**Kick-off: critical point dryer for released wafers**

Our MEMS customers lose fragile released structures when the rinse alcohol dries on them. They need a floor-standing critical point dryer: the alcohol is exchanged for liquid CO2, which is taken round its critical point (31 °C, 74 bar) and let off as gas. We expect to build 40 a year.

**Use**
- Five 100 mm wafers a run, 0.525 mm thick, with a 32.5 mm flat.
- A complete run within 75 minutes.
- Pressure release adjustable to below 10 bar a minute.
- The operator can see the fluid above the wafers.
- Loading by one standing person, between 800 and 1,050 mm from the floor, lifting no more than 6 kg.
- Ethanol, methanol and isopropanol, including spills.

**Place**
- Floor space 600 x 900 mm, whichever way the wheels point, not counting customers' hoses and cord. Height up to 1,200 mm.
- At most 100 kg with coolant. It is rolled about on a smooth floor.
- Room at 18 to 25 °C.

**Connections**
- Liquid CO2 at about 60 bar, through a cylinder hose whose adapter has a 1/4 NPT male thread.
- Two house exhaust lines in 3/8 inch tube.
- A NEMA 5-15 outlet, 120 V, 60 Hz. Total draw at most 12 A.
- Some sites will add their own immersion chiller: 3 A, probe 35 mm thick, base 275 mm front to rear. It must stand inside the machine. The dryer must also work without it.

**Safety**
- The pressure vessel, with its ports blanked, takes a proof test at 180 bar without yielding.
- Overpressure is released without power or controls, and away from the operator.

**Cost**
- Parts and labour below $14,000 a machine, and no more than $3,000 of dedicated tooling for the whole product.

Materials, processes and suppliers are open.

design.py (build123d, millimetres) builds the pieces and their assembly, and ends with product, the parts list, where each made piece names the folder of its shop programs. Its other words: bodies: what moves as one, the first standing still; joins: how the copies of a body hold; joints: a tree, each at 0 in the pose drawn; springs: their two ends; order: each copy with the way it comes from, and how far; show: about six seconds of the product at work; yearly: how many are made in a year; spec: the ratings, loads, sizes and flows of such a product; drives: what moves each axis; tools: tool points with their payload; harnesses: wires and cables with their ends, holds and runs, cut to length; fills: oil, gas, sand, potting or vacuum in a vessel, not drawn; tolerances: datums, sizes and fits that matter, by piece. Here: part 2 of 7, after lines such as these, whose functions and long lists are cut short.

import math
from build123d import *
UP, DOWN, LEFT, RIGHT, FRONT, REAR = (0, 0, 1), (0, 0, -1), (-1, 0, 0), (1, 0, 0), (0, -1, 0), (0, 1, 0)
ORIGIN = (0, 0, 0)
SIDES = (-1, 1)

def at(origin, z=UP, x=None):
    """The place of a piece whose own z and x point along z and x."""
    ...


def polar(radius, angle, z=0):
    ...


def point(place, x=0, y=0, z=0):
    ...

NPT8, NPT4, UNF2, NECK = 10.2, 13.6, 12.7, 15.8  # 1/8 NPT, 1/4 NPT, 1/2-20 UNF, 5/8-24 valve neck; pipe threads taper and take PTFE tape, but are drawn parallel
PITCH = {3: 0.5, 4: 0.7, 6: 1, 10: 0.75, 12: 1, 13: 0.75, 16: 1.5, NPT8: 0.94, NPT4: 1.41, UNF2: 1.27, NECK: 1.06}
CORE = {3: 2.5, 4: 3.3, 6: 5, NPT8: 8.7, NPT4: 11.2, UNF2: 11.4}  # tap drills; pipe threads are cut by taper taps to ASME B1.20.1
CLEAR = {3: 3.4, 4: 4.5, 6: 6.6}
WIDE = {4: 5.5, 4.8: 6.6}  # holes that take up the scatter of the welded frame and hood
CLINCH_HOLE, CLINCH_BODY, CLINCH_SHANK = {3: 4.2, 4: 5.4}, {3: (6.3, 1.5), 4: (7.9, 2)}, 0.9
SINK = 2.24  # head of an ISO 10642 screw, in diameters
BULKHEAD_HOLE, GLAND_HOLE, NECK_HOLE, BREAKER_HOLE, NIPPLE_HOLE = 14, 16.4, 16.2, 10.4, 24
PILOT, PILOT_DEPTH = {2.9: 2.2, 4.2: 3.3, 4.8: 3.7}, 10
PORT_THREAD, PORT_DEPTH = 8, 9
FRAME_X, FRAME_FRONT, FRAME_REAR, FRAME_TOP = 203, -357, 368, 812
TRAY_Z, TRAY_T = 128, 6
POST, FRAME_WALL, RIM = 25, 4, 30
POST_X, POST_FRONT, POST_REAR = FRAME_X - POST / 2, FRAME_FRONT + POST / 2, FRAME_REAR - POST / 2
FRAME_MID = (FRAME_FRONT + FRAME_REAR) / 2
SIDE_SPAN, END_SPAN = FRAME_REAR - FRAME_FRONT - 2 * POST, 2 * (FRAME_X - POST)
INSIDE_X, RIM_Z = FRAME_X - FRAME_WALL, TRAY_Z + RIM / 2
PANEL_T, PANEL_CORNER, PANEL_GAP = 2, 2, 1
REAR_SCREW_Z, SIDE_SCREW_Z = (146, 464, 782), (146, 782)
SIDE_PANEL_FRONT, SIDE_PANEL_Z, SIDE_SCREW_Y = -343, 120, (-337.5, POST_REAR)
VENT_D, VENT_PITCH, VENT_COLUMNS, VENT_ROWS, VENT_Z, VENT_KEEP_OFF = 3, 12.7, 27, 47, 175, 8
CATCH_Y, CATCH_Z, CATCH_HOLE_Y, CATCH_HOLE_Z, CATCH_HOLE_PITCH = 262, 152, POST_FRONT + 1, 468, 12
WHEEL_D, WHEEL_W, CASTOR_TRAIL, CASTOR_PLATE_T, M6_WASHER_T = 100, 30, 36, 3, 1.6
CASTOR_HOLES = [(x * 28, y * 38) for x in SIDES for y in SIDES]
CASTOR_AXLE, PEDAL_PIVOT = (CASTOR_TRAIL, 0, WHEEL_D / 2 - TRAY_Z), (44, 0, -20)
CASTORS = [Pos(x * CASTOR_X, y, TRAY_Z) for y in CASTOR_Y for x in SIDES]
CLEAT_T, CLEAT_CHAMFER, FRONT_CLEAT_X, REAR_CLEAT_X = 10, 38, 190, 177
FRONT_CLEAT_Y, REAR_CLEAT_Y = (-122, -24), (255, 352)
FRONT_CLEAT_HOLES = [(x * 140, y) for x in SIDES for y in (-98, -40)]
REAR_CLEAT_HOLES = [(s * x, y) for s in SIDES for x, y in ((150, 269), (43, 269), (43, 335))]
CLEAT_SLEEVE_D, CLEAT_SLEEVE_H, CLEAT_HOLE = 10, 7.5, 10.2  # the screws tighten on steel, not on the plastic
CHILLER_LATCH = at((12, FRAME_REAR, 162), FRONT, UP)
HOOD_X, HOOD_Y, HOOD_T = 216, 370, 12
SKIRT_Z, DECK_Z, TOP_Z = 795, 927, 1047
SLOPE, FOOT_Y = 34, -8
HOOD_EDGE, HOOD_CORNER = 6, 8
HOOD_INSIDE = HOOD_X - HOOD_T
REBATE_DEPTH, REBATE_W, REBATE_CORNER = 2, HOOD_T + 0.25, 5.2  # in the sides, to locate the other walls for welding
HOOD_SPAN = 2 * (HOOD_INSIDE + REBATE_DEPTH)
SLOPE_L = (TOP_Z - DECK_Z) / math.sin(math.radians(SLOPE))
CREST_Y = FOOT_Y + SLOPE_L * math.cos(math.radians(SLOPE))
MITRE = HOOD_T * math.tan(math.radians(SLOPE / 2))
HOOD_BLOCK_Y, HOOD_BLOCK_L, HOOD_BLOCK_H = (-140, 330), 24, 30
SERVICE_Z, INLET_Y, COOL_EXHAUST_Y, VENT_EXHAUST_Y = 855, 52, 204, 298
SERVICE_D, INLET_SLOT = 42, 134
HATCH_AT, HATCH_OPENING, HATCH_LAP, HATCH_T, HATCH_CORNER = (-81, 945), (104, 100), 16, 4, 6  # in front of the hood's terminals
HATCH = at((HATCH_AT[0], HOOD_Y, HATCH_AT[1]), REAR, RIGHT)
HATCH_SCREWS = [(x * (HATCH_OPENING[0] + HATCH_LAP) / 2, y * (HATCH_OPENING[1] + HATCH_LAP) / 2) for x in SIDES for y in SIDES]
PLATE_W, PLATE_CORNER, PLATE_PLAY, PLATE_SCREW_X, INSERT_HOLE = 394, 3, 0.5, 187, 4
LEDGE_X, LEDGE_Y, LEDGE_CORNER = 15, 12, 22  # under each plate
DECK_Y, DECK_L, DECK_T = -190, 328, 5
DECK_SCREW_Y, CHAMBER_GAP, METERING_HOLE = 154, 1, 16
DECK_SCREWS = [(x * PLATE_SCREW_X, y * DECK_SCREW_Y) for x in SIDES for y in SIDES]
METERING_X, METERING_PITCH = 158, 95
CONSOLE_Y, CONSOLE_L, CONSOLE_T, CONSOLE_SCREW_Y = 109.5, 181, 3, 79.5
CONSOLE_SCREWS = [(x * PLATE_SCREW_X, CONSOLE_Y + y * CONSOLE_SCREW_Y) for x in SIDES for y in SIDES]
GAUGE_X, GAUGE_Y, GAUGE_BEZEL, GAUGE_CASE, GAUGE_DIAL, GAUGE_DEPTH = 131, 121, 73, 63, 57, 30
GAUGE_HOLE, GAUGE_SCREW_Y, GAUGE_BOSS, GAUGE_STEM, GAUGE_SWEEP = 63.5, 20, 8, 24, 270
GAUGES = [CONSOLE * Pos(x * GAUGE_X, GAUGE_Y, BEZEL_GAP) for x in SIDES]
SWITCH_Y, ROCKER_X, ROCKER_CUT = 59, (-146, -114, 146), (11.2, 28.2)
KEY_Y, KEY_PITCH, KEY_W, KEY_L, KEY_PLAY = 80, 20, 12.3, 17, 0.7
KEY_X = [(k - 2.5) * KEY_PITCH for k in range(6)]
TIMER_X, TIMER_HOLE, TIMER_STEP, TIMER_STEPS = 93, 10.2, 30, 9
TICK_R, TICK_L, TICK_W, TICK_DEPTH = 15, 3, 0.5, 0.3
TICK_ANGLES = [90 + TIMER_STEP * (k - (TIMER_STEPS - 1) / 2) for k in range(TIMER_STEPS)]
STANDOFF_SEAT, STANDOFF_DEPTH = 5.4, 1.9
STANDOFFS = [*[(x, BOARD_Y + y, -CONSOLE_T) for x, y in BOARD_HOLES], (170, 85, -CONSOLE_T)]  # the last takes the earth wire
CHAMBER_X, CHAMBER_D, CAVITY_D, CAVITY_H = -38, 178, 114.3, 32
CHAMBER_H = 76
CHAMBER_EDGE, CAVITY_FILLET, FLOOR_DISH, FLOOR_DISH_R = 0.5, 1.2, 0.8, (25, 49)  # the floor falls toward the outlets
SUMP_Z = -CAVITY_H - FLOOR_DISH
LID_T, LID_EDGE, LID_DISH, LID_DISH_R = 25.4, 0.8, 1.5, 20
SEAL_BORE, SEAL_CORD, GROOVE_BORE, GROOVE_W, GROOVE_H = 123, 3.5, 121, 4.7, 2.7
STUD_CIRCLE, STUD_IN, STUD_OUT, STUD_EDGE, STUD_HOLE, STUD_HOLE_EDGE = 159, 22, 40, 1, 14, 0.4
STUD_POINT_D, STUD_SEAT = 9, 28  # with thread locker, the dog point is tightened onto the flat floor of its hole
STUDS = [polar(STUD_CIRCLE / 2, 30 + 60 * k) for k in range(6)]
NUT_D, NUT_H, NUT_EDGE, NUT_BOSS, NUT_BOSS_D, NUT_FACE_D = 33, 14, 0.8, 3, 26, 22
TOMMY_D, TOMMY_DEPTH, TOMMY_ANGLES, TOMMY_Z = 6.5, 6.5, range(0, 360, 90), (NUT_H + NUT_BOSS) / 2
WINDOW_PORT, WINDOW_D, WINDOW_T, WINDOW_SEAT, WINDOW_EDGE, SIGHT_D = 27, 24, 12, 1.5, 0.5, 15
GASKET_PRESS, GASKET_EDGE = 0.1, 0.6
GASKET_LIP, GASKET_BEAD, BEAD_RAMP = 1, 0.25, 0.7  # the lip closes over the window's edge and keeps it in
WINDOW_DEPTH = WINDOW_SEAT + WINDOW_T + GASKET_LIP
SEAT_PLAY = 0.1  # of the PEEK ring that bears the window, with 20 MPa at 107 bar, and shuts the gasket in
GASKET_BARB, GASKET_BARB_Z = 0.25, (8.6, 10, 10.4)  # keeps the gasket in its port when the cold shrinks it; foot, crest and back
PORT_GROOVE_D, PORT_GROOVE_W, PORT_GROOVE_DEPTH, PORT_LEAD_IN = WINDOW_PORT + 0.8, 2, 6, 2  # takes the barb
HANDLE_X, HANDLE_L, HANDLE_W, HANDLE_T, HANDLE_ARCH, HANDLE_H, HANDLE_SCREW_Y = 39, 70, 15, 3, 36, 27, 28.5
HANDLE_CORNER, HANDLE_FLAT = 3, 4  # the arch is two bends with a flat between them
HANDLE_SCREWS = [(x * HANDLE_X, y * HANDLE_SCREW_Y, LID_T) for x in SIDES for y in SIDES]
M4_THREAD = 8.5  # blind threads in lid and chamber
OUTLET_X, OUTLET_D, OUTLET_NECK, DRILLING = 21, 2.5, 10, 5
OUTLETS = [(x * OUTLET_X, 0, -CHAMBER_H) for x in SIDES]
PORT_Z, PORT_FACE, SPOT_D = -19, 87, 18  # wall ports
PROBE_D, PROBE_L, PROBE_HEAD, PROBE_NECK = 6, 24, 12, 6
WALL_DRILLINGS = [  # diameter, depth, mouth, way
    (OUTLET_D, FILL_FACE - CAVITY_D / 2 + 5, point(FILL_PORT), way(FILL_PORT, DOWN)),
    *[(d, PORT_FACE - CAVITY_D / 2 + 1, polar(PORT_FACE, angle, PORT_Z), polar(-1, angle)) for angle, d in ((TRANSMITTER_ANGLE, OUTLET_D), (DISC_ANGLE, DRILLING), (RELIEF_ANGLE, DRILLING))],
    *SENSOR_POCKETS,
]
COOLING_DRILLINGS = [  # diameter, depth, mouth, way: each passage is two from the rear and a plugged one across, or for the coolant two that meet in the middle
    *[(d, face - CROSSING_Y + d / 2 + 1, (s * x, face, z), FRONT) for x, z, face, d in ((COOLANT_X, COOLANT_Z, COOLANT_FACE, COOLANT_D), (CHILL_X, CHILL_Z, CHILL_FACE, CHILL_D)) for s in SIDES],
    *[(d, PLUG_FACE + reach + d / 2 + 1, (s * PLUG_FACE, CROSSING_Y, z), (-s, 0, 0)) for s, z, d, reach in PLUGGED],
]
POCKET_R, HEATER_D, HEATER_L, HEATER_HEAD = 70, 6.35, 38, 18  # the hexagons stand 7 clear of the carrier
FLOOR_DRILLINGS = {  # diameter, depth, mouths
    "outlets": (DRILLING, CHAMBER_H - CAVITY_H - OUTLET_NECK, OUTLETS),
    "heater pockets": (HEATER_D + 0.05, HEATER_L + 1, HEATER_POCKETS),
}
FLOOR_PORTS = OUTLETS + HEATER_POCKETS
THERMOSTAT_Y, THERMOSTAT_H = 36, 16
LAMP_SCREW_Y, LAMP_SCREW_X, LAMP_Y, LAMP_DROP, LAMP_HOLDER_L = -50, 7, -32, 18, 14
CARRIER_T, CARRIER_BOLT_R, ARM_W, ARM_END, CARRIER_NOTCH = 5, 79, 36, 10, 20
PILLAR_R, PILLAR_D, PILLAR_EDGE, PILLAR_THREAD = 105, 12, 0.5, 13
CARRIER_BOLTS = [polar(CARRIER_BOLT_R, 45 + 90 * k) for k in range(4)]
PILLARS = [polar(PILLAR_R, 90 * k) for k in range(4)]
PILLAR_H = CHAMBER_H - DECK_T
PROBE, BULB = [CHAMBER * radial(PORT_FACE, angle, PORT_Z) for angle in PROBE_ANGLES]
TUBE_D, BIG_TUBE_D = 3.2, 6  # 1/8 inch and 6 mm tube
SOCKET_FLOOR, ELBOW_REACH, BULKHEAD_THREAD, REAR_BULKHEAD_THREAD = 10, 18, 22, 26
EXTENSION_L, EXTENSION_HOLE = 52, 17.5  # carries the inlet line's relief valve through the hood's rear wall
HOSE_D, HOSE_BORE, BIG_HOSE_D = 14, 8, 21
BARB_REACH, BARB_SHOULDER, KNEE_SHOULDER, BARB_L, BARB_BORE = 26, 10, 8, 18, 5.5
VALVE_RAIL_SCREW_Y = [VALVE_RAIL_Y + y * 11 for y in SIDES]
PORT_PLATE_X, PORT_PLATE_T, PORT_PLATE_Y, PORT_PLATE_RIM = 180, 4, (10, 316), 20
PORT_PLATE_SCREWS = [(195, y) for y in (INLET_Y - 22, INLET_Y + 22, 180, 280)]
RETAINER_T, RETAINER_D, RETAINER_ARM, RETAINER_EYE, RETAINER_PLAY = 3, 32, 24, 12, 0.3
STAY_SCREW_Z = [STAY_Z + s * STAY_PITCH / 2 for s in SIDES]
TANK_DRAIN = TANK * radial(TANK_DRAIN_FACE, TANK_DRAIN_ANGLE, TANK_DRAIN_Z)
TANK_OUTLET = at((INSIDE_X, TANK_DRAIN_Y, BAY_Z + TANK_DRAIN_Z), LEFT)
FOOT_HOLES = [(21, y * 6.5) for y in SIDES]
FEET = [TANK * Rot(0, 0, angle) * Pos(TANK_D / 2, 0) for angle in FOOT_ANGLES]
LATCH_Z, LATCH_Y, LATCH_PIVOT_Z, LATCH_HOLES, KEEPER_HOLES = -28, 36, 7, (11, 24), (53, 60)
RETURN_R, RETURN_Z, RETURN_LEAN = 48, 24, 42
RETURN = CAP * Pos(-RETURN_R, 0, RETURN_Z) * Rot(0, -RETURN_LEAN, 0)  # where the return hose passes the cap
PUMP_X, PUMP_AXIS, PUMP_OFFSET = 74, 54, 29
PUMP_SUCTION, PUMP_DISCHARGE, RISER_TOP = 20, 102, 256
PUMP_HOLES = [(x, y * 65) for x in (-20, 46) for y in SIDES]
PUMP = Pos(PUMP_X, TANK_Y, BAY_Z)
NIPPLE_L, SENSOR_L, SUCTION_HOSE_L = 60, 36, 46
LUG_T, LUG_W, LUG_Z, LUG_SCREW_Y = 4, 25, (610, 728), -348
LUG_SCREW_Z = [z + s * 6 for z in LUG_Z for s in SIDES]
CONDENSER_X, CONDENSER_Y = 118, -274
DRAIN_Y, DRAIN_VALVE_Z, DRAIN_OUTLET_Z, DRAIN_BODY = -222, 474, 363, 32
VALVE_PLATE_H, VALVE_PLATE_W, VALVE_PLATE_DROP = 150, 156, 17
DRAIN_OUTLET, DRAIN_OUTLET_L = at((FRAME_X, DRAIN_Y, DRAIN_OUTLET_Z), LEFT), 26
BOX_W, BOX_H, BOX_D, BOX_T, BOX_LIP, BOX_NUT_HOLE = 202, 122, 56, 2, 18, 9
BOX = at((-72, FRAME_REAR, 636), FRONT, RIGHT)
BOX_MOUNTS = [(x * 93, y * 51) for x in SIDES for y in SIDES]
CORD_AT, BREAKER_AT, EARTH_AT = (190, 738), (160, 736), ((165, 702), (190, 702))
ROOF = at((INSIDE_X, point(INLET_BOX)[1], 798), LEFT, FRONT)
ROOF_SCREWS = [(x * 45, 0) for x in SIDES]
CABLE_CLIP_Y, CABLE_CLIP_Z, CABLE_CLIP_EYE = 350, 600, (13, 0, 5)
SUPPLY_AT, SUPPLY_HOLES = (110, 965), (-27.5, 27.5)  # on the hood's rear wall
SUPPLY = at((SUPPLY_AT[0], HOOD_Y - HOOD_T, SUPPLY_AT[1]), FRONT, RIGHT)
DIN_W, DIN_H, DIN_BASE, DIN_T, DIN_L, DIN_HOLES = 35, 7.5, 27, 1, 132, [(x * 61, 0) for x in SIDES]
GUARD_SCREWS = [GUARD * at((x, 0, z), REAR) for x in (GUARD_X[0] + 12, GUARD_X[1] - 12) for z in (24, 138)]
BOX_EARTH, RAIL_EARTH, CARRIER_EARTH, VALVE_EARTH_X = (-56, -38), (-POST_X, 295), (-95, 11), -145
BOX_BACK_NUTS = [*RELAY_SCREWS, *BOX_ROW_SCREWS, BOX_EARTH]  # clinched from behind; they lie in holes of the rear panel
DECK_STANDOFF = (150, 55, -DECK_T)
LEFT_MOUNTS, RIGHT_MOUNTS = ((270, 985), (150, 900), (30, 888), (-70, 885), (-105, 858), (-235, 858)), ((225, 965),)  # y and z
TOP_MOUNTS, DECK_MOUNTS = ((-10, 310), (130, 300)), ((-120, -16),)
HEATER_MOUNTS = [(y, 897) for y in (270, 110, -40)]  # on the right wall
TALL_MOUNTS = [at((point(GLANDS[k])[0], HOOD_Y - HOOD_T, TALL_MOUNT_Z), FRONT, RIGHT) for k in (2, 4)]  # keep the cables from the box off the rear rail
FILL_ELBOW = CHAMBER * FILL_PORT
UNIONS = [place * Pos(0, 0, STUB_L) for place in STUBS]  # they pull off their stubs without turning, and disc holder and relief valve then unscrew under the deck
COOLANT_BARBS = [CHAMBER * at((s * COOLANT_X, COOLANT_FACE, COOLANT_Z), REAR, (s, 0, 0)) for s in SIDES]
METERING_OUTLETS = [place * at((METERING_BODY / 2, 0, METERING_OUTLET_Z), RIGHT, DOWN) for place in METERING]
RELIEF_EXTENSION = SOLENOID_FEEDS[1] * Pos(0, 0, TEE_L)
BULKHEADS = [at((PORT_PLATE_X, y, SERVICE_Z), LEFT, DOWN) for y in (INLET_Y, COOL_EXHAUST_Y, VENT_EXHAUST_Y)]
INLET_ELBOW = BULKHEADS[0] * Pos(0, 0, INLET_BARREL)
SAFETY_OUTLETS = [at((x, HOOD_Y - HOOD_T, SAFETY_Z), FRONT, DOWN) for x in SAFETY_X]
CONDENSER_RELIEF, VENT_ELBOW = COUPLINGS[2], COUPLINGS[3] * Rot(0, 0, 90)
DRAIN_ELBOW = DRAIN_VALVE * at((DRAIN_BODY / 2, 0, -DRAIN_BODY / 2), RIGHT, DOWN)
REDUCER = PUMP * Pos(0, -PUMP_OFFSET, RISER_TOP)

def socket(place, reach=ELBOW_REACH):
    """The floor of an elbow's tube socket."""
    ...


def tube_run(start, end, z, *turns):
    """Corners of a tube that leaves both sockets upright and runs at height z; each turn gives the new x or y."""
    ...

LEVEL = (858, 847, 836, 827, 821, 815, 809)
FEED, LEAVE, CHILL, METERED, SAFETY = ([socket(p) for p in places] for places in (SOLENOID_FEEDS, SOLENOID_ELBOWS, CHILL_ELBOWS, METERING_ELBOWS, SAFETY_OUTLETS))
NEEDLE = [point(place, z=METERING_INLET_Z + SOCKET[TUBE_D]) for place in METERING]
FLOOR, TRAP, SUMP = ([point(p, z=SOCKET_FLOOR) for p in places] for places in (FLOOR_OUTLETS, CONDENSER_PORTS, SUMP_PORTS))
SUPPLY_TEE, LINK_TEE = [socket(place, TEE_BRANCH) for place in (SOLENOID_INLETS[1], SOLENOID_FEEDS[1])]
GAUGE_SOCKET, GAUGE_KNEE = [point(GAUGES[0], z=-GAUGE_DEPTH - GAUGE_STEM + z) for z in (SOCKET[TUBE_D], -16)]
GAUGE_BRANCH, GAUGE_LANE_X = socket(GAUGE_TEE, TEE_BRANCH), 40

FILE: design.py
TUBES = {
    "Condenser relief tube": tube_run(TRAP[2], SAFETY[2], LEVEL[0]),
    "Chamber fill tube": tube_run(METERED[0], socket(FILL_ELBOW), LEVEL[0]),
    "Bleed exhaust tube": tube_run(METERED[1], TRAP[0], LEVEL[1]),
    "Purge exhaust tube": [*[point(METERING_OUTLETS[2], z=z) for z in (SOCKET_FLOOR, 46)], (*TRAP[1][:2], LEVEL[3]), TRAP[1]],  # dry ice from the needle falls to the condenser past no valve or elbow
    "Relief tube": tube_run(socket(UNIONS[1], SOCKET_FLOOR), SAFETY[1], LEVEL[2]),
    "Disc tube": tube_run(socket(UNIONS[0], SOCKET_FLOOR), SAFETY[0], LEVEL[2]),
    "Gauge tube": [GAUGE_BRANCH, *[(*xy, LEVEL[2]) for xy in (GAUGE_BRANCH[:2], (GAUGE_LANE_X, GAUGE_KNEE[1]), GAUGE_KNEE[:2])], GAUGE_KNEE, GAUGE_SOCKET],
    "Purge tube": tube_run(LEAVE[3], NEEDLE[2], LEVEL[3], ("x", 140), ("y", -20)),
    "Bleed tube": tube_run(LEAVE[2], NEEDLE[1], LEVEL[3], ("y", 150), ("x", 130), ("y", NEEDLE[1][1])),
    "Link tube": tube_run(LINK_TEE, FEED[0], LEVEL[3], ("x", -90)),
    "Fill tube": tube_run(LEAVE[1], NEEDLE[0], LEVEL[4], ("y", -240), ("x", METERING_X)),
    "Cool tube": tube_run(LEAVE[0], CHILL[0], LEVEL[4], ("y", -30), ("x", CHILL[0][0])),
    "Supply tube": tube_run(socket(INLET_ELBOW), SUPPLY_TEE, LEVEL[5], ("x", 110), ("y", SUPPLY_TEE[1])),
    "Bleed feed tube": tube_run(FLOOR[0], FEED[2], LEVEL[6]),
    "Purge feed tube": tube_run(FLOOR[1], FEED[3], LEVEL[6]),
    "Cool exhaust tube": tube_run(CHILL[1], socket(BULKHEADS[1]), LEVEL[6], ("y", COOL_EXHAUST_Y)),
    "Sump tube": [SUMP[0], (CONDENSER_X, CONDENSER_Y, DRAIN_VALVE_Z), (CONDENSER_X, DRAIN_Y, DRAIN_VALVE_Z), SUMP[1]],
}
BIG_TUBES = ("Condenser relief tube", "Bleed exhaust tube", "Purge exhaust tube", "Relief tube", "Disc tube", "Sump tube")
TUBE_SIZE = {name: BIG_TUBE_D if name in BIG_TUBES else TUBE_D for name in TUBES}

# The thermometer's capillary, from its bulb in the chamber
CAPILLARY_D, CAPILLARY_BORE, CAPILLARY_BEND, CAPILLARY_SOCKET = 1.5, 0.5, 8, 4
CAPILLARY_X, CAPILLARY_TURN_Y, CAPILLARY_RISE, CAPILLARY_Z = 105, -200, (-60, 10), (828, 868)
BULB_END, BULB_KNEE = [point(BULB, z=PROBE_HEAD + z) for z in (-CAPILLARY_SOCKET, 14)]
DIAL_BACK, DIAL_KNEE = [point(GAUGES[1], z=-GAUGE_DEPTH - z) for z in (GAUGE_BOSS - CAPILLARY_SOCKET, 45)]
CAPILLARY = [
    BULB_END, BULB_KNEE, (*BULB_KNEE[:2], CAPILLARY_Z[0]), (CAPILLARY_X, CAPILLARY_TURN_Y, CAPILLARY_Z[0]),
    *[(CAPILLARY_X, y, z) for y, z in zip(CAPILLARY_RISE, CAPILLARY_Z)], (CAPILLARY_X, DIAL_KNEE[1], CAPILLARY_Z[1]), DIAL_KNEE, DIAL_BACK,
]


def hose_end(place):
    """The shoulder of a hose elbow's barb, z along the barb."""
    return place * at((BARB_SHOULDER, 0, BARB_REACH), RIGHT, UP)


def between(a, b, share=0.5):
    """A place on the straight from a to b, z along it."""
    return at(Vector(a) + (Vector(b) - Vector(a)) * share, Vector(b) - Vector(a))


VENT_BULKHEAD = BULKHEADS[2] * Rot(0, 0, 45)  # its barb slants forward, for a gentle bend
RETAINERS = [BULKHEADS[0] * at((0, 0, -PORT_PLATE_T), DOWN, LEFT), BULKHEADS[1], VENT_BULKHEAD * Rot(0, 0, -60)]  # each on its bulkhead's hexagon
RETAINER_SCREWS = [place * Pos(0, RETAINER_ARM, RETAINER_T) for place in RETAINERS]
VENT_START, VENT_END, DRAIN_START = [hose_end(p) for p in (VENT_ELBOW, VENT_BULKHEAD, DRAIN_ELBOW)]
RETURN_END, SUPPLY_END = [place * Pos(0, 0, BARB_SHOULDER) for place in COOLANT_BARBS]
SUPPLY_START, DRAIN_END = REDUCER * Pos(0, 0, 2), DRAIN_OUTLET * Pos(0, 0, DRAIN_OUTLET_L)
EMPTY_START, EMPTY_END = TANK_DRAIN * Pos(0, 0, BARB_SHOULDER), TANK_OUTLET * Pos(0, 0, DRAIN_OUTLET_L)
KNEES = [RETURN * at((0, 0, 42), UP, REAR), EMPTY_START * at((0, 0, 46), UP, REAR)]  # barbed elbows, where there is no room for a bend
(TAIL_START, RETURN_KNEE), (STUB_END, EMPTY_KNEE) = [[place * at(Vector(leg) * KNEE_SHOULDER, leg, head) for leg, head in ((DOWN, LEFT), (RIGHT, DOWN))] for place in KNEES]
HOSE_BEND = 3.5 * HOSE_D  # three diameters on the inside
COOLANT_DROP_Y, COOLANT_DROP_Z = -52, 780
RETURN_DROP, SUPPLY_DROP = [[point(end), *[(point(end)[0], COOLANT_DROP_Y, z) for z in (point(end)[2], COOLANT_DROP_Z)]] for end in (RETURN_END, SUPPLY_END)]
VENT_KNEE = point(VENT_END, z=math.sqrt(2) * (point(VENT_END)[2] - point(VENT_START)[2]))
HOSES = {  # bend radius, corners
    "Coolant supply hose": (HOSE_BEND, [point(SUPPLY_START), point(SUPPLY_START, z=50), (40, -160, 476), (-45, -118, 548), (-45, -110, 700), *reversed(SUPPLY_DROP)]),
    "Coolant return hose": (HOSE_BEND, [*RETURN_DROP, point(RETURN_KNEE, z=138), point(RETURN_KNEE)]),
    "Return tail hose": (HOSE_BEND, [point(TAIL_START), point(RETURN, z=-36), point(RETURN * Pos(0, 0, -36) * Rot(0, RETURN_LEAN, 0), z=-70)]),
    "Vent hose": (2 * HOSE_BEND, [point(VENT_START), VENT_KNEE, point(VENT_END)]),
    "Drain hose": (33, [point(DRAIN_START), point(DRAIN_START, z=52), (point(DRAIN_START, z=52)[0], DRAIN_Y, DRAIN_OUTLET_Z), point(DRAIN_END)]),
    "Tank drain hose": (HOSE_BEND, [point(EMPTY_KNEE), point(EMPTY_KNEE, z=27), point(EMPTY_END, z=138), point(EMPTY_END)]),
}
STUB_HOSE_L = round(math.dist(point(EMPTY_START), point(STUB_END)))
SLEEVES = [between(*HOSES["Coolant supply hose"][1][2:4]), between(*HOSES["Coolant return hose"][1][3:5], 0.36), RETURN * Pos(0, 0, 6)]
CLIPPED = {
    "Coolant supply hose": (SUPPLY_START, SUPPLY_END), "Coolant return hose": (RETURN_END, RETURN_KNEE), "Return tail hose": (TAIL_START,), "Vent hose": (VENT_START, VENT_END),
    "Drain hose": (DRAIN_START, DRAIN_END), "Tank stub hose": (EMPTY_START, STUB_END), "Tank drain hose": (EMPTY_KNEE, EMPTY_END),
}
CLIPS = [(f"{name}-1", end * Pos(0, 0, BARB_L / 2)) for name, ends in CLIPPED.items() for end in ends]
SUCTION = PUMP * at((-PUMP_SUCTION, 0, PUMP_AXIS), LEFT, UP)
RISER = PUMP * at((0, -PUMP_OFFSET, PUMP_DISCHARGE), UP, LEFT)
RISER_L = RISER_TOP - PUMP_DISCHARGE
BIG_CLIPS = [
    *[("Suction hose-1", SUCTION * Pos(0, 0, z)) for z in (10, SUCTION_HOSE_L - 10)],
    *[("Riser hose-1", RISER * Pos(0, 0, z)) for z in (10, RISER_L - 10)],
    *[(f"Hose sleeve-{k + 1}", SLEEVES[k] * Pos(0, 0, z)) for k, z in ((0, -8), (0, 8), (1, -8), (1, 8), (2, 10))],
]


# Features

def rod(d, length, start=ORIGIN, along=UP, mode=Mode.ADD):
    with Locations(at(start, along)):
        Cylinder(d / 2, length, align=(Align.CENTER, Align.CENTER, Align.MIN), mode=mode)


def bore(d, depth, start=ORIGIN, along=UP):
    rod(d, depth, start, along, Mode.SUBTRACT)


def holes(d, depth, places, along=UP):
    with Locations(*[at(Vector(start), along) for start in places]):
        Cylinder(d / 2, depth, align=(Align.CENTER, Align.CENTER, Align.MIN), mode=Mode.SUBTRACT)


def drillings(d, depth, places, along=UP, tip=118):
    """Blind holes that end in the drill's point."""
    holes(d, depth, places, along)
    with Locations(*[at(Vector(start) + Vector(along) * depth, along) for start in places]):
        Cone(d / 2, 0, d / 2 / math.tan(math.radians(tip / 2)), align=(Align.CENTER, Align.CENTER, Align.MIN), mode=Mode.SUBTRACT)


def tapped(d, depth, places, along=UP):
    """Blind threads, each with its core hole three pitches deeper."""
    holes(d, depth, places, along)
    holes(CORE[d], depth + 3 * PITCH[d], places, along)


def countersunk(d, depth, places):
    """Seats for ISO 10642 screws that enter downward."""
    with Locations(*places):
        CounterSinkHole(CLEAR[d] / 2, SINK * d / 2, depth, counter_sink_angle=90)


def block(xs, ys, zs, mode=Mode.ADD):
    with Locations((min(xs), min(ys), min(zs))):
        Box(*(max(v) - min(v) for v in (xs, ys, zs)), align=Align.MIN, mode=mode)


def across(size, middle=0):
    return (middle - size / 2, middle + size / 2)


def slab(width, length, radius, zs, middle=(0, 0), mode=Mode.ADD):
    with BuildSketch(Plane((*middle, zs[0]))) as outline:
        RectangleRounded(width, length, radius)
    extrude(outline.sketch, zs[1] - zs[0], mode=mode)


def hexagon(flats, length, start=ORIGIN, along=UP, mode=Mode.ADD):
    with BuildSketch(Plane(start, z_dir=along)) as outline:
        RegularPolygon(flats / 2, 6, major_radius=False)
    extrude(outline.sketch, length, mode=mode)


def turned(*profile, mode=Mode.ADD):
    """A solid of revolution about z from (radius, z) corners."""
    with BuildSketch(Plane.XZ) as half:
        Polygon(*profile, align=None)
    revolve(half.sketch, Axis.Z, mode=mode)


def folded(plane, width, thickness, *middle_line):
    """A strip bent along its middle line, with an inside radius of one thickness."""
    with BuildSketch(plane) as section:
        with BuildLine():
            FilletPolyline(*middle_line, radius=1.5 * thickness)
        trace(line_width=thickness)
    for face in section.sketch.faces():
        extrude(face, width / 2, both=True)


def sleeve(d, inside, length, z=0):
    with BuildPart() as part:
        rod(d, length, (0, 0, z))
        bore(inside, length, (0, 0, z))
    return part.part


def coil_spring(d, wire, turns, seats):
    """A compression spring with ground ends, as fitted between two seats."""
    length = seats[1] - seats[0]
    with BuildPart() as part:
        with BuildLine() as coil:
            Helix(length / turns, length, (d - wire) / 2)
        with BuildSketch(Plane(coil.line @ 0, z_dir=coil.line % 0)):
            Circle(wire / 2)
        sweep(path=coil.line, is_frenet=True)
        block(across(2 * d), across(2 * d), (0, length), Mode.INTERSECT)
    return part.part


def pipe(corners, d, inside, radius):
    """A bent tube or hose, its origin at the first corner."""
    corners = [Vector(corner) - Vector(corners[0]) for corner in corners]
    with BuildPart() as part:
        with BuildLine() as path:
            FilletPolyline(*corners, radius=radius)
        with BuildSketch(Plane(ORIGIN, z_dir=corners[1])):
            Circle(d / 2)
            Circle(inside / 2, mode=Mode.SUBTRACT)
        sweep(path=path.wire())
    return part.part


# Frame and panels

def make_tray():
    with BuildPart() as part:
        block(across(2 * INSIDE_X), (FRAME_FRONT + FRAME_WALL, FRAME_REAR - FRAME_WALL), (0, TRAY_T))
        holes(6, TRAY_T, [point(place, *xy)[:2] for place in CASTORS for xy in CASTOR_HOLES] + FRONT_CLEAT_HOLES + REAR_CLEAT_HOLES)
        holes(4, TRAY_T, [point(place, *xy)[:2] for place in FEET for xy in FOOT_HOLES] + [point(PUMP, *xy)[:2] for xy in PUMP_HOLES])
    return part.part


def angle_section(plane, length, u, v):
    """An equal angle with its heel on the plane's origin and its legs toward u and v."""
    with BuildSketch(plane) as section:
        for width, height in ((POST, FRAME_WALL), (FRAME_WALL, POST)):
            with Locations((u * width / 2, v * height / 2)):
                Rectangle(width, height)
    extrude(section.sketch, length)


def post(side, end, side_holes=()):
    """A corner post; each hole in its side leg is a diameter, y and z."""
    heel = FRAME_REAR if end > 0 else FRAME_FRONT
    with BuildPart() as part:
        angle_section(Plane.XY, FRAME_TOP - TRAY_Z, -side, -end)
        for d, y, z in side_holes:
            bore(d, FRAME_WALL, (0, y - heel, z - TRAY_Z), (-side, 0, 0))
        if end > 0:
            holes(4, FRAME_WALL, [(-side * POST / 2, 0, z - TRAY_Z) for z in REAR_SCREW_Z], FRONT)
    return part.part


def make_front_left_post():
    return post(-1, -1, [*[(CLEAR[4], POST_FRONT, z) for z in STAY_SCREW_Z], *[(CLEAR[4], y, CATCH_HOLE_Z) for y in across(CATCH_HOLE_PITCH, CATCH_HOLE_Y)]])


def make_front_right_post():
    return post(1, -1, [*[(4, SIDE_SCREW_Y[0], z) for z in SIDE_SCREW_Z], *[(CLEAR[4], LUG_SCREW_Y, z) for z in LUG_SCREW_Z]])


def make_rear_left_post():
    return post(-1, 1, [(4, CABLE_CLIP_Y, CABLE_CLIP_Z)])


def make_rear_right_post():
    return post(1, 1, [(4, SIDE_SCREW_Y[1], z) for z in SIDE_SCREW_Z])


def side_rim(d, y, z):
    with BuildPart() as part:
        Box(FRAME_WALL, SIDE_SPAN, RIM)
        bore(d, FRAME_WALL, (FRAME_WALL / 2, y - FRAME_MID, z - RIM_Z), LEFT)
    return part.part


def make_left_rim():
    return side_rim(4, CATCH_Y, CATCH_Z)


def make_right_rim():
    return side_rim(BULKHEAD_HOLE, *point(TANK_OUTLET)[1:])


def make_end_rim():
    with BuildPart() as part:
        Box(END_SPAN, FRAME_WALL, RIM)
    return part.part


def side_rail(side, screws, leg_screws=()):
    heel = side * FRAME_X
    screws = [*screws, *[(side * POST_X, y) for y in VALVE_RAIL_SCREW_Y]]
    with BuildPart() as part:
        angle_section(Plane.XZ.offset(-SIDE_SPAN / 2), SIDE_SPAN, -side, -1)
        holes(WIDE[4.8], FRAME_WALL, [(side * POST_X - heel, y - FRAME_MID) for y in HOOD_BLOCK_Y], DOWN)
        holes(4, FRAME_WALL, [(x - heel, y - FRAME_MID) for x, y in screws], DOWN)
        for _, y, z in leg_screws:
            bore(4, FRAME_WALL, (0, y - FRAME_MID, z - FRAME_TOP), (-side, 0, 0))
    return part.part


def make_left_rail():
    return side_rail(-1, [RAIL_EARTH])


def make_right_rail():
    return side_rail(1, PORT_PLATE_SCREWS, [point(ROOF, *xy) for xy in ROOF_SCREWS])


def make_end_rail():
    with BuildPart() as part:
        angle_section(Plane.YZ.offset(-END_SPAN / 2), END_SPAN, 1, -1)
    return part.part


def make_side_panel():
    with BuildPart() as part:
        block((0, PANEL_T), (SIDE_PANEL_FRONT, FRAME_REAR), (SIDE_PANEL_Z, SKIRT_Z - PANEL_GAP))
        fillet(part.edges().filter_by(Axis.X), PANEL_CORNER)
        holes(WIDE[4], PANEL_T, [(0, y, z) for y in SIDE_SCREW_Y for z in SIDE_SCREW_Z], RIGHT)
        holes(4, PANEL_T, [(0, *yz) for yz in EARTH_AT], RIGHT)
        for d, y, z in ((NECK_HOLE, DRAIN_Y, DRAIN_VALVE_Z), (BULKHEAD_HOLE, DRAIN_Y, DRAIN_OUTLET_Z), (NIPPLE_HOLE, *point(TANK_OUTLET)[1:]), (GLAND_HOLE, *CORD_AT), (BREAKER_HOLE, *BREAKER_AT)):
            bore(d, PANEL_T, (0, y, z), RIGHT)
    return part.part


def make_valve_plate():
    with BuildPart() as part:
        slab(VALVE_PLATE_H, VALVE_PLATE_W, PLATE_CORNER, (0, PANEL_T), (VALVE_PLATE_DROP, 0))
        bore(NECK_HOLE, PANEL_T)
    return part.part


def make_rear_panel():
    box_x, _, box_z = point(BOX)
    latch = [point(CHILLER_LATCH, x)[::2] for x in LATCH_HOLES]
    grid = [((i - (VENT_COLUMNS - 1) / 2) * VENT_PITCH, VENT_Z + k * VENT_PITCH) for i in range(VENT_COLUMNS) for k in range(VENT_ROWS)]
    vents = [(x, z) for x, z in grid if (x > box_x + BOX_W / 2 or z < box_z - BOX_H / 2) and all(math.dist((x, z), hole) > VENT_KEEP_OFF for hole in latch)]
    screws = [(x * POST_X, z) for x in SIDES for z in REAR_SCREW_Z]
    mounts, nuts = ([point(BOX, *xy)[::2] for xy in places] for places in (BOX_MOUNTS, BOX_BACK_NUTS))
    pierced = ((VENT_D, vents), (WIDE[4], screws), (CLEAR[4], mounts), (BOX_NUT_HOLE, nuts), (CLINCH_HOLE[3], latch))
    with BuildSketch(Plane.XZ) as outline:
        with Locations((0, TRAY_Z)):
            RectangleRounded(2 * FRAME_X, FRAME_TOP - PANEL_GAP - TRAY_Z, PANEL_CORNER, align=(Align.CENTER, Align.MIN))
    rims = [Wire.make_circle(d / 2, Plane((x, 0, z), z_dir=FRONT)) for d, places in pierced for x, z in places]
    with BuildPart() as part:
        extrude(Face(outline.sketch.wire(), rims), PANEL_T, REAR, clean=False)
    return part.part


def make_front_cleat():
    with BuildPart() as part:
        block(across(2 * FRONT_CLEAT_X), FRONT_CLEAT_Y, (-CLEAT_T, 0))
        chamfer(part.edges().filter_by(Axis.Z).group_by(Axis.Y)[-1], CLEAT_CHAMFER)
        countersunk(6, CLEAT_T, FRONT_CLEAT_HOLES)
        holes(CLEAT_HOLE, CLEAT_T, FRONT_CLEAT_HOLES, DOWN)
    return part.part


def make_rear_cleat():
    with BuildPart() as part:
        block(across(2 * REAR_CLEAT_X), REAR_CLEAT_Y, (-CLEAT_T, 0))
        countersunk(6, CLEAT_T, REAR_CLEAT_HOLES)
        holes(CLEAT_HOLE, CLEAT_T, REAR_CLEAT_HOLES, DOWN)
    return part.part


def make_cleat_sleeve():
    with BuildPart() as part:
        rod(CLEAT_SLEEVE_D, CLEAT_SLEEVE_H, (0, 0, -CLEAT_T))
        countersunk(6, CLEAT_T, [ORIGIN])
    return part.part


def make_panel_catch():
    with BuildPart() as part:
        block((-6, 16), across(26), (0, 14))
        block((-6, 14), across(20), (2, 14), Mode.SUBTRACT)
        bore(CLEAR[4], 2)
    return part.part


def make_castor_plate():
    with BuildPart() as part:
        slab(76, 92, 8, (-CASTOR_PLATE_T, 0))
        rod(54, 9, ORIGIN, DOWN)
        rod(12, 16, ORIGIN, DOWN)
        rod(18, 2, (0, 0, -15.4), DOWN)
        holes(CLEAR[6], CASTOR_PLATE_T, CASTOR_HOLES, DOWN)
    return part.part


def make_castor_fork():
    with BuildPart() as part:
        with BuildSketch(Plane.XZ):
            Polygon((-20, -12), (-14, -36), (CASTOR_TRAIL - 9, CASTOR_AXLE[2] - 6), (CASTOR_TRAIL + 11, CASTOR_AXLE[2]), (50, -24), (50, -12), align=None)
            with Locations(CASTOR_AXLE[::2]):
                Circle(11)
        extrude(amount=21, both=True)
        block((-30, 60), across(37), (-100, -15.2), Mode.SUBTRACT)
        rod(56, 6, (0, 0, -9.2), DOWN)
        bore(12.2, 20, ORIGIN, DOWN)
        rod(8, 42, Vector(CASTOR_AXLE) + (0, -21, 0), REAR)
        rod(4, 42, Vector(PEDAL_PIVOT) + (0, -21, 0), REAR)
        for y in SIDES:
            hexagon(13, 5, Vector(CASTOR_AXLE) + (0, y * 21, 0), (0, y, 0))
    return part.part


def make_castor_wheel():
    with BuildPart() as part:
        Cylinder(WHEEL_D / 2, WHEEL_W)
        fillet(part.edges().filter_by(GeomType.CIRCLE), 8)
        for z in SIDES:
            turned((11, z * 15), (13, z * 7), (29, z * 7), (32, z * 15), mode=Mode.SUBTRACT)
        Cylinder(9, 36.6)
        Hole(4.1)
    return part.part


def make_castor_pedal():
    with BuildPart() as part:
        folded(Plane.XZ, 36, 2, (0, -2), (20, -2), (29, -7), (42, -4))
        rod(8, 36.6, (0, -18.3, 0), REAR)
        bore(4.2, 36.6, (0, -18.3, 0), REAR)
    return part.part


# Hood

def hood_rebate():
    """All that lies outside the shoulder on which the front, deck, slope, top and rear bear."""
    end, deck, top, shift = HOOD_Y - REBATE_W, DECK_Z - REBATE_W, TOP_Z - REBATE_W, REBATE_W * math.tan(math.radians(SLOPE / 2))
    with BuildSketch(Plane.YZ) as rebate:
        with Locations((0, SKIRT_Z)):
            Rectangle(2 * HOOD_Y, TOP_Z - SKIRT_Z, align=(Align.CENTER, Align.MIN))
        Polygon((-end, SKIRT_Z), (end, SKIRT_Z), (end, top), (CREST_Y + shift, top), (FOOT_Y + shift, deck), (-end, deck), align=None, mode=Mode.SUBTRACT)
        fillet(rebate.vertices().sort_by_distance((FOOT_Y, deck))[0], REBATE_CORNER)
    return rebate.sketch


def hood_side(side, mounts, openings):
    with BuildPart() as part:
        with BuildSketch(Plane.YZ) as outline:
            Polygon((-HOOD_Y, SKIRT_Z), (HOOD_Y, SKIRT_Z), (HOOD_Y, TOP_Z), (CREST_Y, TOP_Z), (FOOT_Y, DECK_Z), (-HOOD_Y, DECK_Z), align=None)
            fillet([v for v in outline.vertices() if abs(v.X) > HOOD_Y - 1 and v.Y > SKIRT_Z + 1], HOOD_CORNER)
        extrude(amount=side * HOOD_T)
        outside = part.faces().sort_by(Axis.X)[-1 if side > 0 else 0]
        fillet([edge for edge in outside.edges() if edge.center().Z > SKIRT_Z + 1], HOOD_EDGE)
        extrude(hood_rebate(), side * REBATE_DEPTH, mode=Mode.SUBTRACT)
        holes(PILOT[2.9], PILOT_DEPTH, [(0, *yz) for yz in mounts], (side, 0, 0))
        if openings:
            with BuildSketch(Plane.YZ):
                with Locations((INLET_Y, SERVICE_Z)):
                    SlotOverall(INLET_SLOT, SERVICE_D)
                with Locations((COOL_EXHAUST_Y, SERVICE_Z), (VENT_EXHAUST_Y, SERVICE_Z)):
                    Circle(SERVICE_D / 2)
            extrude(amount=HOOD_T, mode=Mode.SUBTRACT)
    return part.part


def make_hood_left():
    return hood_side(-1, LEFT_MOUNTS, openings=False)


def make_hood_right():
    return hood_side(1, [*RIGHT_MOUNTS, *HEATER_MOUNTS], openings=True)


def make_hood_front():
    with BuildPart() as part:
        block(across(HOOD_SPAN), (0, HOOD_T), (0, DECK_Z - HOOD_T - SKIRT_Z))
    return part.part


def make_hood_rear():
    local = Pos(0, -HOOD_Y, -FRAME_TOP)
    with BuildPart() as part:
        block(across(HOOD_SPAN), (-HOOD_T, 0), (0, TOP_Z - HOOD_T - FRAME_TOP))
        with BuildSketch(Plane(local * HATCH)):
            RectangleRounded(*HATCH_OPENING, HATCH_CORNER)
        extrude(amount=-HOOD_T, mode=Mode.SUBTRACT)
        holes(INSERT_HOLE, HOOD_T, [point(local * HATCH, *xy) for xy in HATCH_SCREWS], FRONT)
        countersunk(4, HOOD_T, [local * HATCH * Pos(xy) for xy in DIN_HOLES])
        countersunk(4, HOOD_T, [local * place * Pos(0, 0, HOOD_T) for place in GUARD_SCREWS])
        holes(BULKHEAD_HOLE, HOOD_T, [point(local * place) for place in SAFETY_OUTLETS], REAR)
        holes(CLEAR[3], HOOD_T, [point(local * SUPPLY, x) for x in SUPPLY_HOLES], REAR)
        holes(PILOT[2.9], PILOT_DEPTH, [point(local * place) for place in TALL_MOUNTS], REAR)
        bore(EXTENSION_HOLE, EXTENSION_L, point(local * RELIEF_EXTENSION), REAR)
    return part.part


def make_hood_hatch():
    with BuildPart() as part:
        slab(*[size + 2 * HATCH_LAP for size in HATCH_OPENING], HATCH_CORNER, (0, HATCH_T))
        holes(CLEAR[3], HATCH_T, HATCH_SCREWS)
    return part.part


def plate_seat(length, thickness, middle, screws):
    """Rebate, opening and insert holes for a flush plate."""
    slab(PLATE_W + 2 * PLATE_PLAY, length + 2 * PLATE_PLAY, PLATE_CORNER + PLATE_PLAY, (-thickness, 0), (0, middle), Mode.SUBTRACT)
    slab(PLATE_W - 2 * LEDGE_X, length - 2 * LEDGE_Y, LEDGE_CORNER, (-HOOD_T, 0), (0, middle), Mode.SUBTRACT)
    holes(INSERT_HOLE, HOOD_T, screws, DOWN)

def edge_bead(length, thickness):
    """Silicone that fills the gap round a flush plate."""
    with BuildPart() as part:
        slab(PLATE_W + 2 * PLATE_PLAY, length + 2 * PLATE_PLAY, PLATE_CORNER + PLATE_PLAY, (-thickness, 0))
        slab(PLATE_W, length, PLATE_CORNER, (-thickness, 0), mode=Mode.SUBTRACT)
    return part.part


def make_hood_deck():
    with BuildPart() as part:
        with BuildSketch(Plane.YZ) as section:
            front, back = -HOOD_Y - DECK_Y, FOOT_Y - DECK_Y
            Polygon((front, -HOOD_T), (back + MITRE, -HOOD_T), (back, 0), (front, 0), align=None)
            fillet(section.vertices().group_by(Axis.X)[0].sort_by(Axis.Y)[-1], HOOD_CORNER)
        extrude(amount=HOOD_SPAN / 2, both=True)
        plate_seat(DECK_L, DECK_T, 0, DECK_SCREWS)
        holes(PILOT[2.9], PILOT_DEPTH, [(x, y - DECK_Y, -HOOD_T) for x, y in DECK_MOUNTS])
    return part.part


def make_hood_slope():
    with BuildPart() as part:
        with BuildSketch(Plane.YZ):
            Polygon((-MITRE, -HOOD_T), (SLOPE_L - MITRE, -HOOD_T), (SLOPE_L, 0), (0, 0), align=None)
        extrude(amount=HOOD_SPAN / 2, both=True)
        plate_seat(CONSOLE_L, CONSOLE_T, CONSOLE_Y, CONSOLE_SCREWS)
    return part.part


def make_hood_top():
    with BuildPart() as part:
        with BuildSketch(Plane.YZ) as section:
            Polygon((MITRE, -HOOD_T), (HOOD_Y - CREST_Y, -HOOD_T), (HOOD_Y - CREST_Y, 0), (0, 0), align=None)
            fillet(section.vertices().group_by(Axis.X)[-1].sort_by(Axis.Y)[-1], HOOD_CORNER)
        extrude(amount=HOOD_SPAN / 2, both=True)
        holes(PILOT[2.9], PILOT_DEPTH, [(x, y - CREST_Y, -HOOD_T) for x, y in TOP_MOUNTS])
    return part.part


def make_hood_block():
    with BuildPart() as part:
        block(across(2 * (HOOD_INSIDE - POST_X)), across(HOOD_BLOCK_L), (0, HOOD_BLOCK_H))
        bore(PILOT[4.8], HOOD_BLOCK_H)
    return part.part


def make_deck_plate():
    with BuildPart() as part:
        slab(PLATE_W, DECK_L, PLATE_CORNER, (-DECK_T, 0))
        bore(CHAMBER_D + 2 * CHAMBER_GAP, DECK_T, (CHAMBER_X, 0, 0), DOWN)
        holes(METERING_HOLE, DECK_T, [(METERING_X, k * METERING_PITCH) for k in (-1, 0, 1)], DOWN)
        countersunk(3, DECK_T, DECK_SCREWS)
        countersunk(6, DECK_T, [(CHAMBER_X + x, y) for x, y, _ in PILLARS])
        bore(STANDOFF_SEAT, STANDOFF_DEPTH, DECK_STANDOFF)  # concealed standoff for the earth wire
    return part.part


def make_console_plate():
    with BuildPart() as part:
        slab(PLATE_W, CONSOLE_L, PLATE_CORNER, (-CONSOLE_T, 0), (0, CONSOLE_Y))
        with BuildSketch():
            with Locations(*[(x * GAUGE_X, GAUGE_Y) for x in SIDES]):
                Circle(GAUGE_HOLE / 2)
            with Locations(*[(x, SWITCH_Y) for x in ROCKER_X]):
                Rectangle(*ROCKER_CUT)
            with Locations(*[(x, KEY_Y) for x in KEY_X]):
                Rectangle(KEY_W + KEY_PLAY, KEY_L + KEY_PLAY)
            with Locations((TIMER_X, SWITCH_Y)):
                Circle(TIMER_HOLE / 2)
        extrude(amount=-CONSOLE_T, mode=Mode.SUBTRACT)
        with BuildSketch(Plane((TIMER_X, SWITCH_Y, 0))):  # purge timer's scale
            with PolarLocations(TICK_R, TIMER_STEPS, TICK_ANGLES[0], TIMER_STEP * TIMER_STEPS):
                Rectangle(TICK_L, TICK_W)
        extrude(amount=-TICK_DEPTH, mode=Mode.SUBTRACT)
        countersunk(3, CONSOLE_T, CONSOLE_SCREWS)
        holes(STANDOFF_SEAT, STANDOFF_DEPTH, STANDOFFS)  # concealed standoffs
    return part.part


# Chamber

def window_port(z, along):
    bore(WINDOW_PORT, WINDOW_DEPTH, (0, 0, z), along)
    bore(SIGHT_D, CHAMBER_H, (0, 0, z), along)
    bore(PORT_GROOVE_D, PORT_GROOVE_W, point(at((0, 0, z), along), z=PORT_GROOVE_DEPTH - PORT_GROOVE_W), along)
    with Locations(at((0, 0, z), along)):  # leads the gasket in, and lets its lip give way to the window
        Cone(WINDOW_PORT / 2 + WINDOW_EDGE, WINDOW_PORT / 2, PORT_LEAD_IN, align=(Align.CENTER, Align.CENTER, Align.MIN), mode=Mode.SUBTRACT)


def face_groove(inside, outside, zs):
    turned((inside / 2, zs[0]), (outside / 2, zs[0]), (outside / 2, zs[1]), (inside / 2, zs[1]), mode=Mode.SUBTRACT)


def chamber_blank():
    """The chamber as it leaves the lathe."""
    with BuildPart() as part:
        rod(CHAMBER_D, CHAMBER_H, ORIGIN, DOWN)
        bore(CAVITY_D, CAVITY_H, ORIGIN, DOWN)
        rims = part.edges().filter_by(GeomType.CIRCLE).group_by(Axis.Z)
        chamfer(rims[0] + rims[2], CHAMBER_EDGE)
        fillet(part.edges().filter_by(GeomType.CIRCLE).filter_by_position(Axis.Z, -CAVITY_H - 0.1, -CAVITY_H + 0.1), CAVITY_FILLET)
        turned((0, SUMP_Z), (FLOOR_DISH_R[0], SUMP_Z), (FLOOR_DISH_R[1], -CAVITY_H), (0, -CAVITY_H), mode=Mode.SUBTRACT)
        window_port(SUMP_Z, DOWN)
    return part.part


def make_chamber():
    with BuildPart() as part:
        add(chamber_blank())
        face_groove(GROOVE_BORE, GROOVE_BORE + 2 * GROOVE_W, (-GROOVE_H, 0))  # for an O-ring 123 x 3.5
        holes(UNF2, STUD_IN + 2 * PITCH[UNF2], STUDS, DOWN)
        holes(CORE[UNF2], STUD_SEAT, STUDS, DOWN)
        tapped(NPT8, PORT_DEPTH, FLOOR_PORTS)  # 1/8 NPT
        holes(OUTLET_D, CHAMBER_H - CAVITY_H, OUTLETS)
        for d, depth, places in FLOOR_DRILLINGS.values():
            drillings(d, depth, places, tip=140)
        for d, depth, mouth, along in WALL_DRILLINGS + COOLING_DRILLINGS:
            bore(SPOT_D, 30, mouth, -Vector(along))
            tapped(NPT8, PORT_DEPTH, [mouth], along)
            drillings(d, depth, [mouth], along)
        tapped(6, PILLAR_THREAD, [(x, y, -CHAMBER_H) for x, y, _ in CARRIER_BOLTS])
        tapped(4, M4_THREAD, [(0, THERMOSTAT_Y, -CHAMBER_H), *[(x * LAMP_SCREW_X, LAMP_SCREW_Y, -CHAMBER_H) for x in SIDES]])
    return part.part


def lid_blank():
    """The lid as it leaves the lathe."""
    with BuildPart() as part:
        rod(CHAMBER_D, LID_T)
        chamfer(part.edges().filter_by(GeomType.CIRCLE), LID_EDGE)
        turned((0, 0), (CAVITY_D / 2, 0), (LID_DISH_R, LID_DISH), (0, LID_DISH), mode=Mode.SUBTRACT)
        window_port(LID_DISH, UP)
    return part.part


def make_lid():
    with BuildPart() as part:
        add(lid_blank())
        with Locations((0, 0, LID_T)), Locations(*STUDS):
            CounterSinkHole(STUD_HOLE / 2, STUD_HOLE / 2 + STUD_HOLE_EDGE, LID_T, counter_sink_angle=90)
        tapped(4, M4_THREAD, HANDLE_SCREWS, DOWN)
    return part.part


def make_stud():
    with BuildPart() as part:
        rod(UNF2, STUD_IN + STUD_OUT, (0, 0, -STUD_IN))
        chamfer(part.edges().filter_by(GeomType.CIRCLE), STUD_EDGE)
        rod(STUD_POINT_D, STUD_SEAT, ORIGIN, DOWN)
    return part.part


def make_lid_nut():
    with BuildPart() as part:
        rod(NUT_D, NUT_H - NUT_BOSS, (0, 0, NUT_BOSS))
        chamfer(part.edges().filter_by(GeomType.CIRCLE), NUT_EDGE)
        Cone(NUT_FACE_D / 2, NUT_BOSS_D / 2, NUT_BOSS, align=(Align.CENTER, Align.CENTER, Align.MIN))
        bore(UNF2, NUT_H)
        chamfer(part.edges().filter_by(GeomType.CIRCLE).group_by(SortBy.RADIUS)[0], NUT_EDGE)
        for angle in TOMMY_ANGLES:
            bore(TOMMY_D, TOMMY_DEPTH, polar(NUT_D / 2, angle, TOMMY_Z), polar(-1, angle))
    return part.part


def make_lid_handle():
    half, mid, knee = (HANDLE_ARCH - HANDLE_T) / 2, HANDLE_T / 2, 1.5 * HANDLE_T
    crown, shoulder = HANDLE_H - mid, half - HANDLE_FLAT / 2
    front = [(-HANDLE_L / 2, mid), (-half, mid), (-half, crown)]
    with BuildPart() as part:
        with BuildSketch(Plane.YZ):
            with BuildLine():
                FilletPolyline(*front, *[(-y, z) for y, z in reversed(front)], radius=[knee, shoulder, shoulder, knee])
            trace(line_width=HANDLE_T)
        extrude(amount=HANDLE_W / 2, both=True)
        ends = part.edges().filter_by(Axis.Z).group_by(Axis.Y)
        fillet(ends[0] + ends[-1], HANDLE_CORNER)
        countersunk(4, HANDLE_T, [(0, y * HANDLE_SCREW_Y, HANDLE_T) for y in SIDES])
    return part.part


def make_window_seat():
    with BuildPart() as part:
        rod(WINDOW_PORT - SEAT_PLAY, WINDOW_SEAT)
        chamfer(part.edges().sort_by(Axis.Z)[0], GASKET_EDGE)
        bore(SIGHT_D, WINDOW_SEAT)
    return part.part


def make_window_gasket():
    """Seals round the window and bears none of its thrust."""
    r, (foot, crest, back) = (WINDOW_PORT + GASKET_PRESS) / 2, GASKET_BARB_Z
    seat, edge = (WINDOW_D - GASKET_PRESS) / 2, WINDOW_SEAT + WINDOW_T - WINDOW_EDGE
    with BuildPart() as part:
        turned((0, WINDOW_SEAT), (r, WINDOW_SEAT), (r, foot), (r + GASKET_BARB, crest), (r + GASKET_BARB, back), (r, back), (r, WINDOW_DEPTH), (0, WINDOW_DEPTH))
        chamfer(part.edges().sort_by(Axis.Z)[0], GASKET_EDGE)
        turned((0, WINDOW_SEAT), (seat, WINDOW_SEAT), (seat, edge), (seat - GASKET_BEAD, edge + BEAD_RAMP), (seat - GASKET_BEAD, WINDOW_DEPTH), (0, WINDOW_DEPTH), mode=Mode.SUBTRACT)
    return part.part


def make_window():
    with BuildPart() as part:
        rod(WINDOW_D, WINDOW_T, (0, 0, WINDOW_SEAT))
        chamfer(part.edges().filter_by(GeomType.CIRCLE), WINDOW_EDGE)
    return part.part


def o_ring(inside, cord):
    with BuildPart() as part:
        Torus((inside + cord) / 2, cord / 2)
    return part.part


def make_carrier():
    with BuildPart() as part:
        with BuildSketch():
            Circle(CHAMBER_D / 2)
            for angle in (0, 90):
                RectangleRounded(2 * (PILLAR_R + ARM_END), ARM_W, ARM_END, rotation=angle)
            Circle(POCKET_R, mode=Mode.SUBTRACT)
            with PolarLocations(POCKET_R, 4):
                Circle(CARRIER_NOTCH / 2, mode=Mode.SUBTRACT)
        extrude(amount=-CARRIER_T)
        holes(CLEAR[6], CARRIER_T, CARRIER_BOLTS + PILLARS, DOWN)
        holes(4, CARRIER_T, [CARRIER_EARTH], DOWN)
    return part.part


def make_pillar():
    with BuildPart() as part:
        rod(PILLAR_D, PILLAR_H)
        chamfer(part.edges().filter_by(GeomType.CIRCLE), PILLAR_EDGE)
        tapped(6, PILLAR_THREAD, [ORIGIN])
        tapped(6, PILLAR_THREAD, [(0, 0, PILLAR_H)], DOWN)
    return part.part
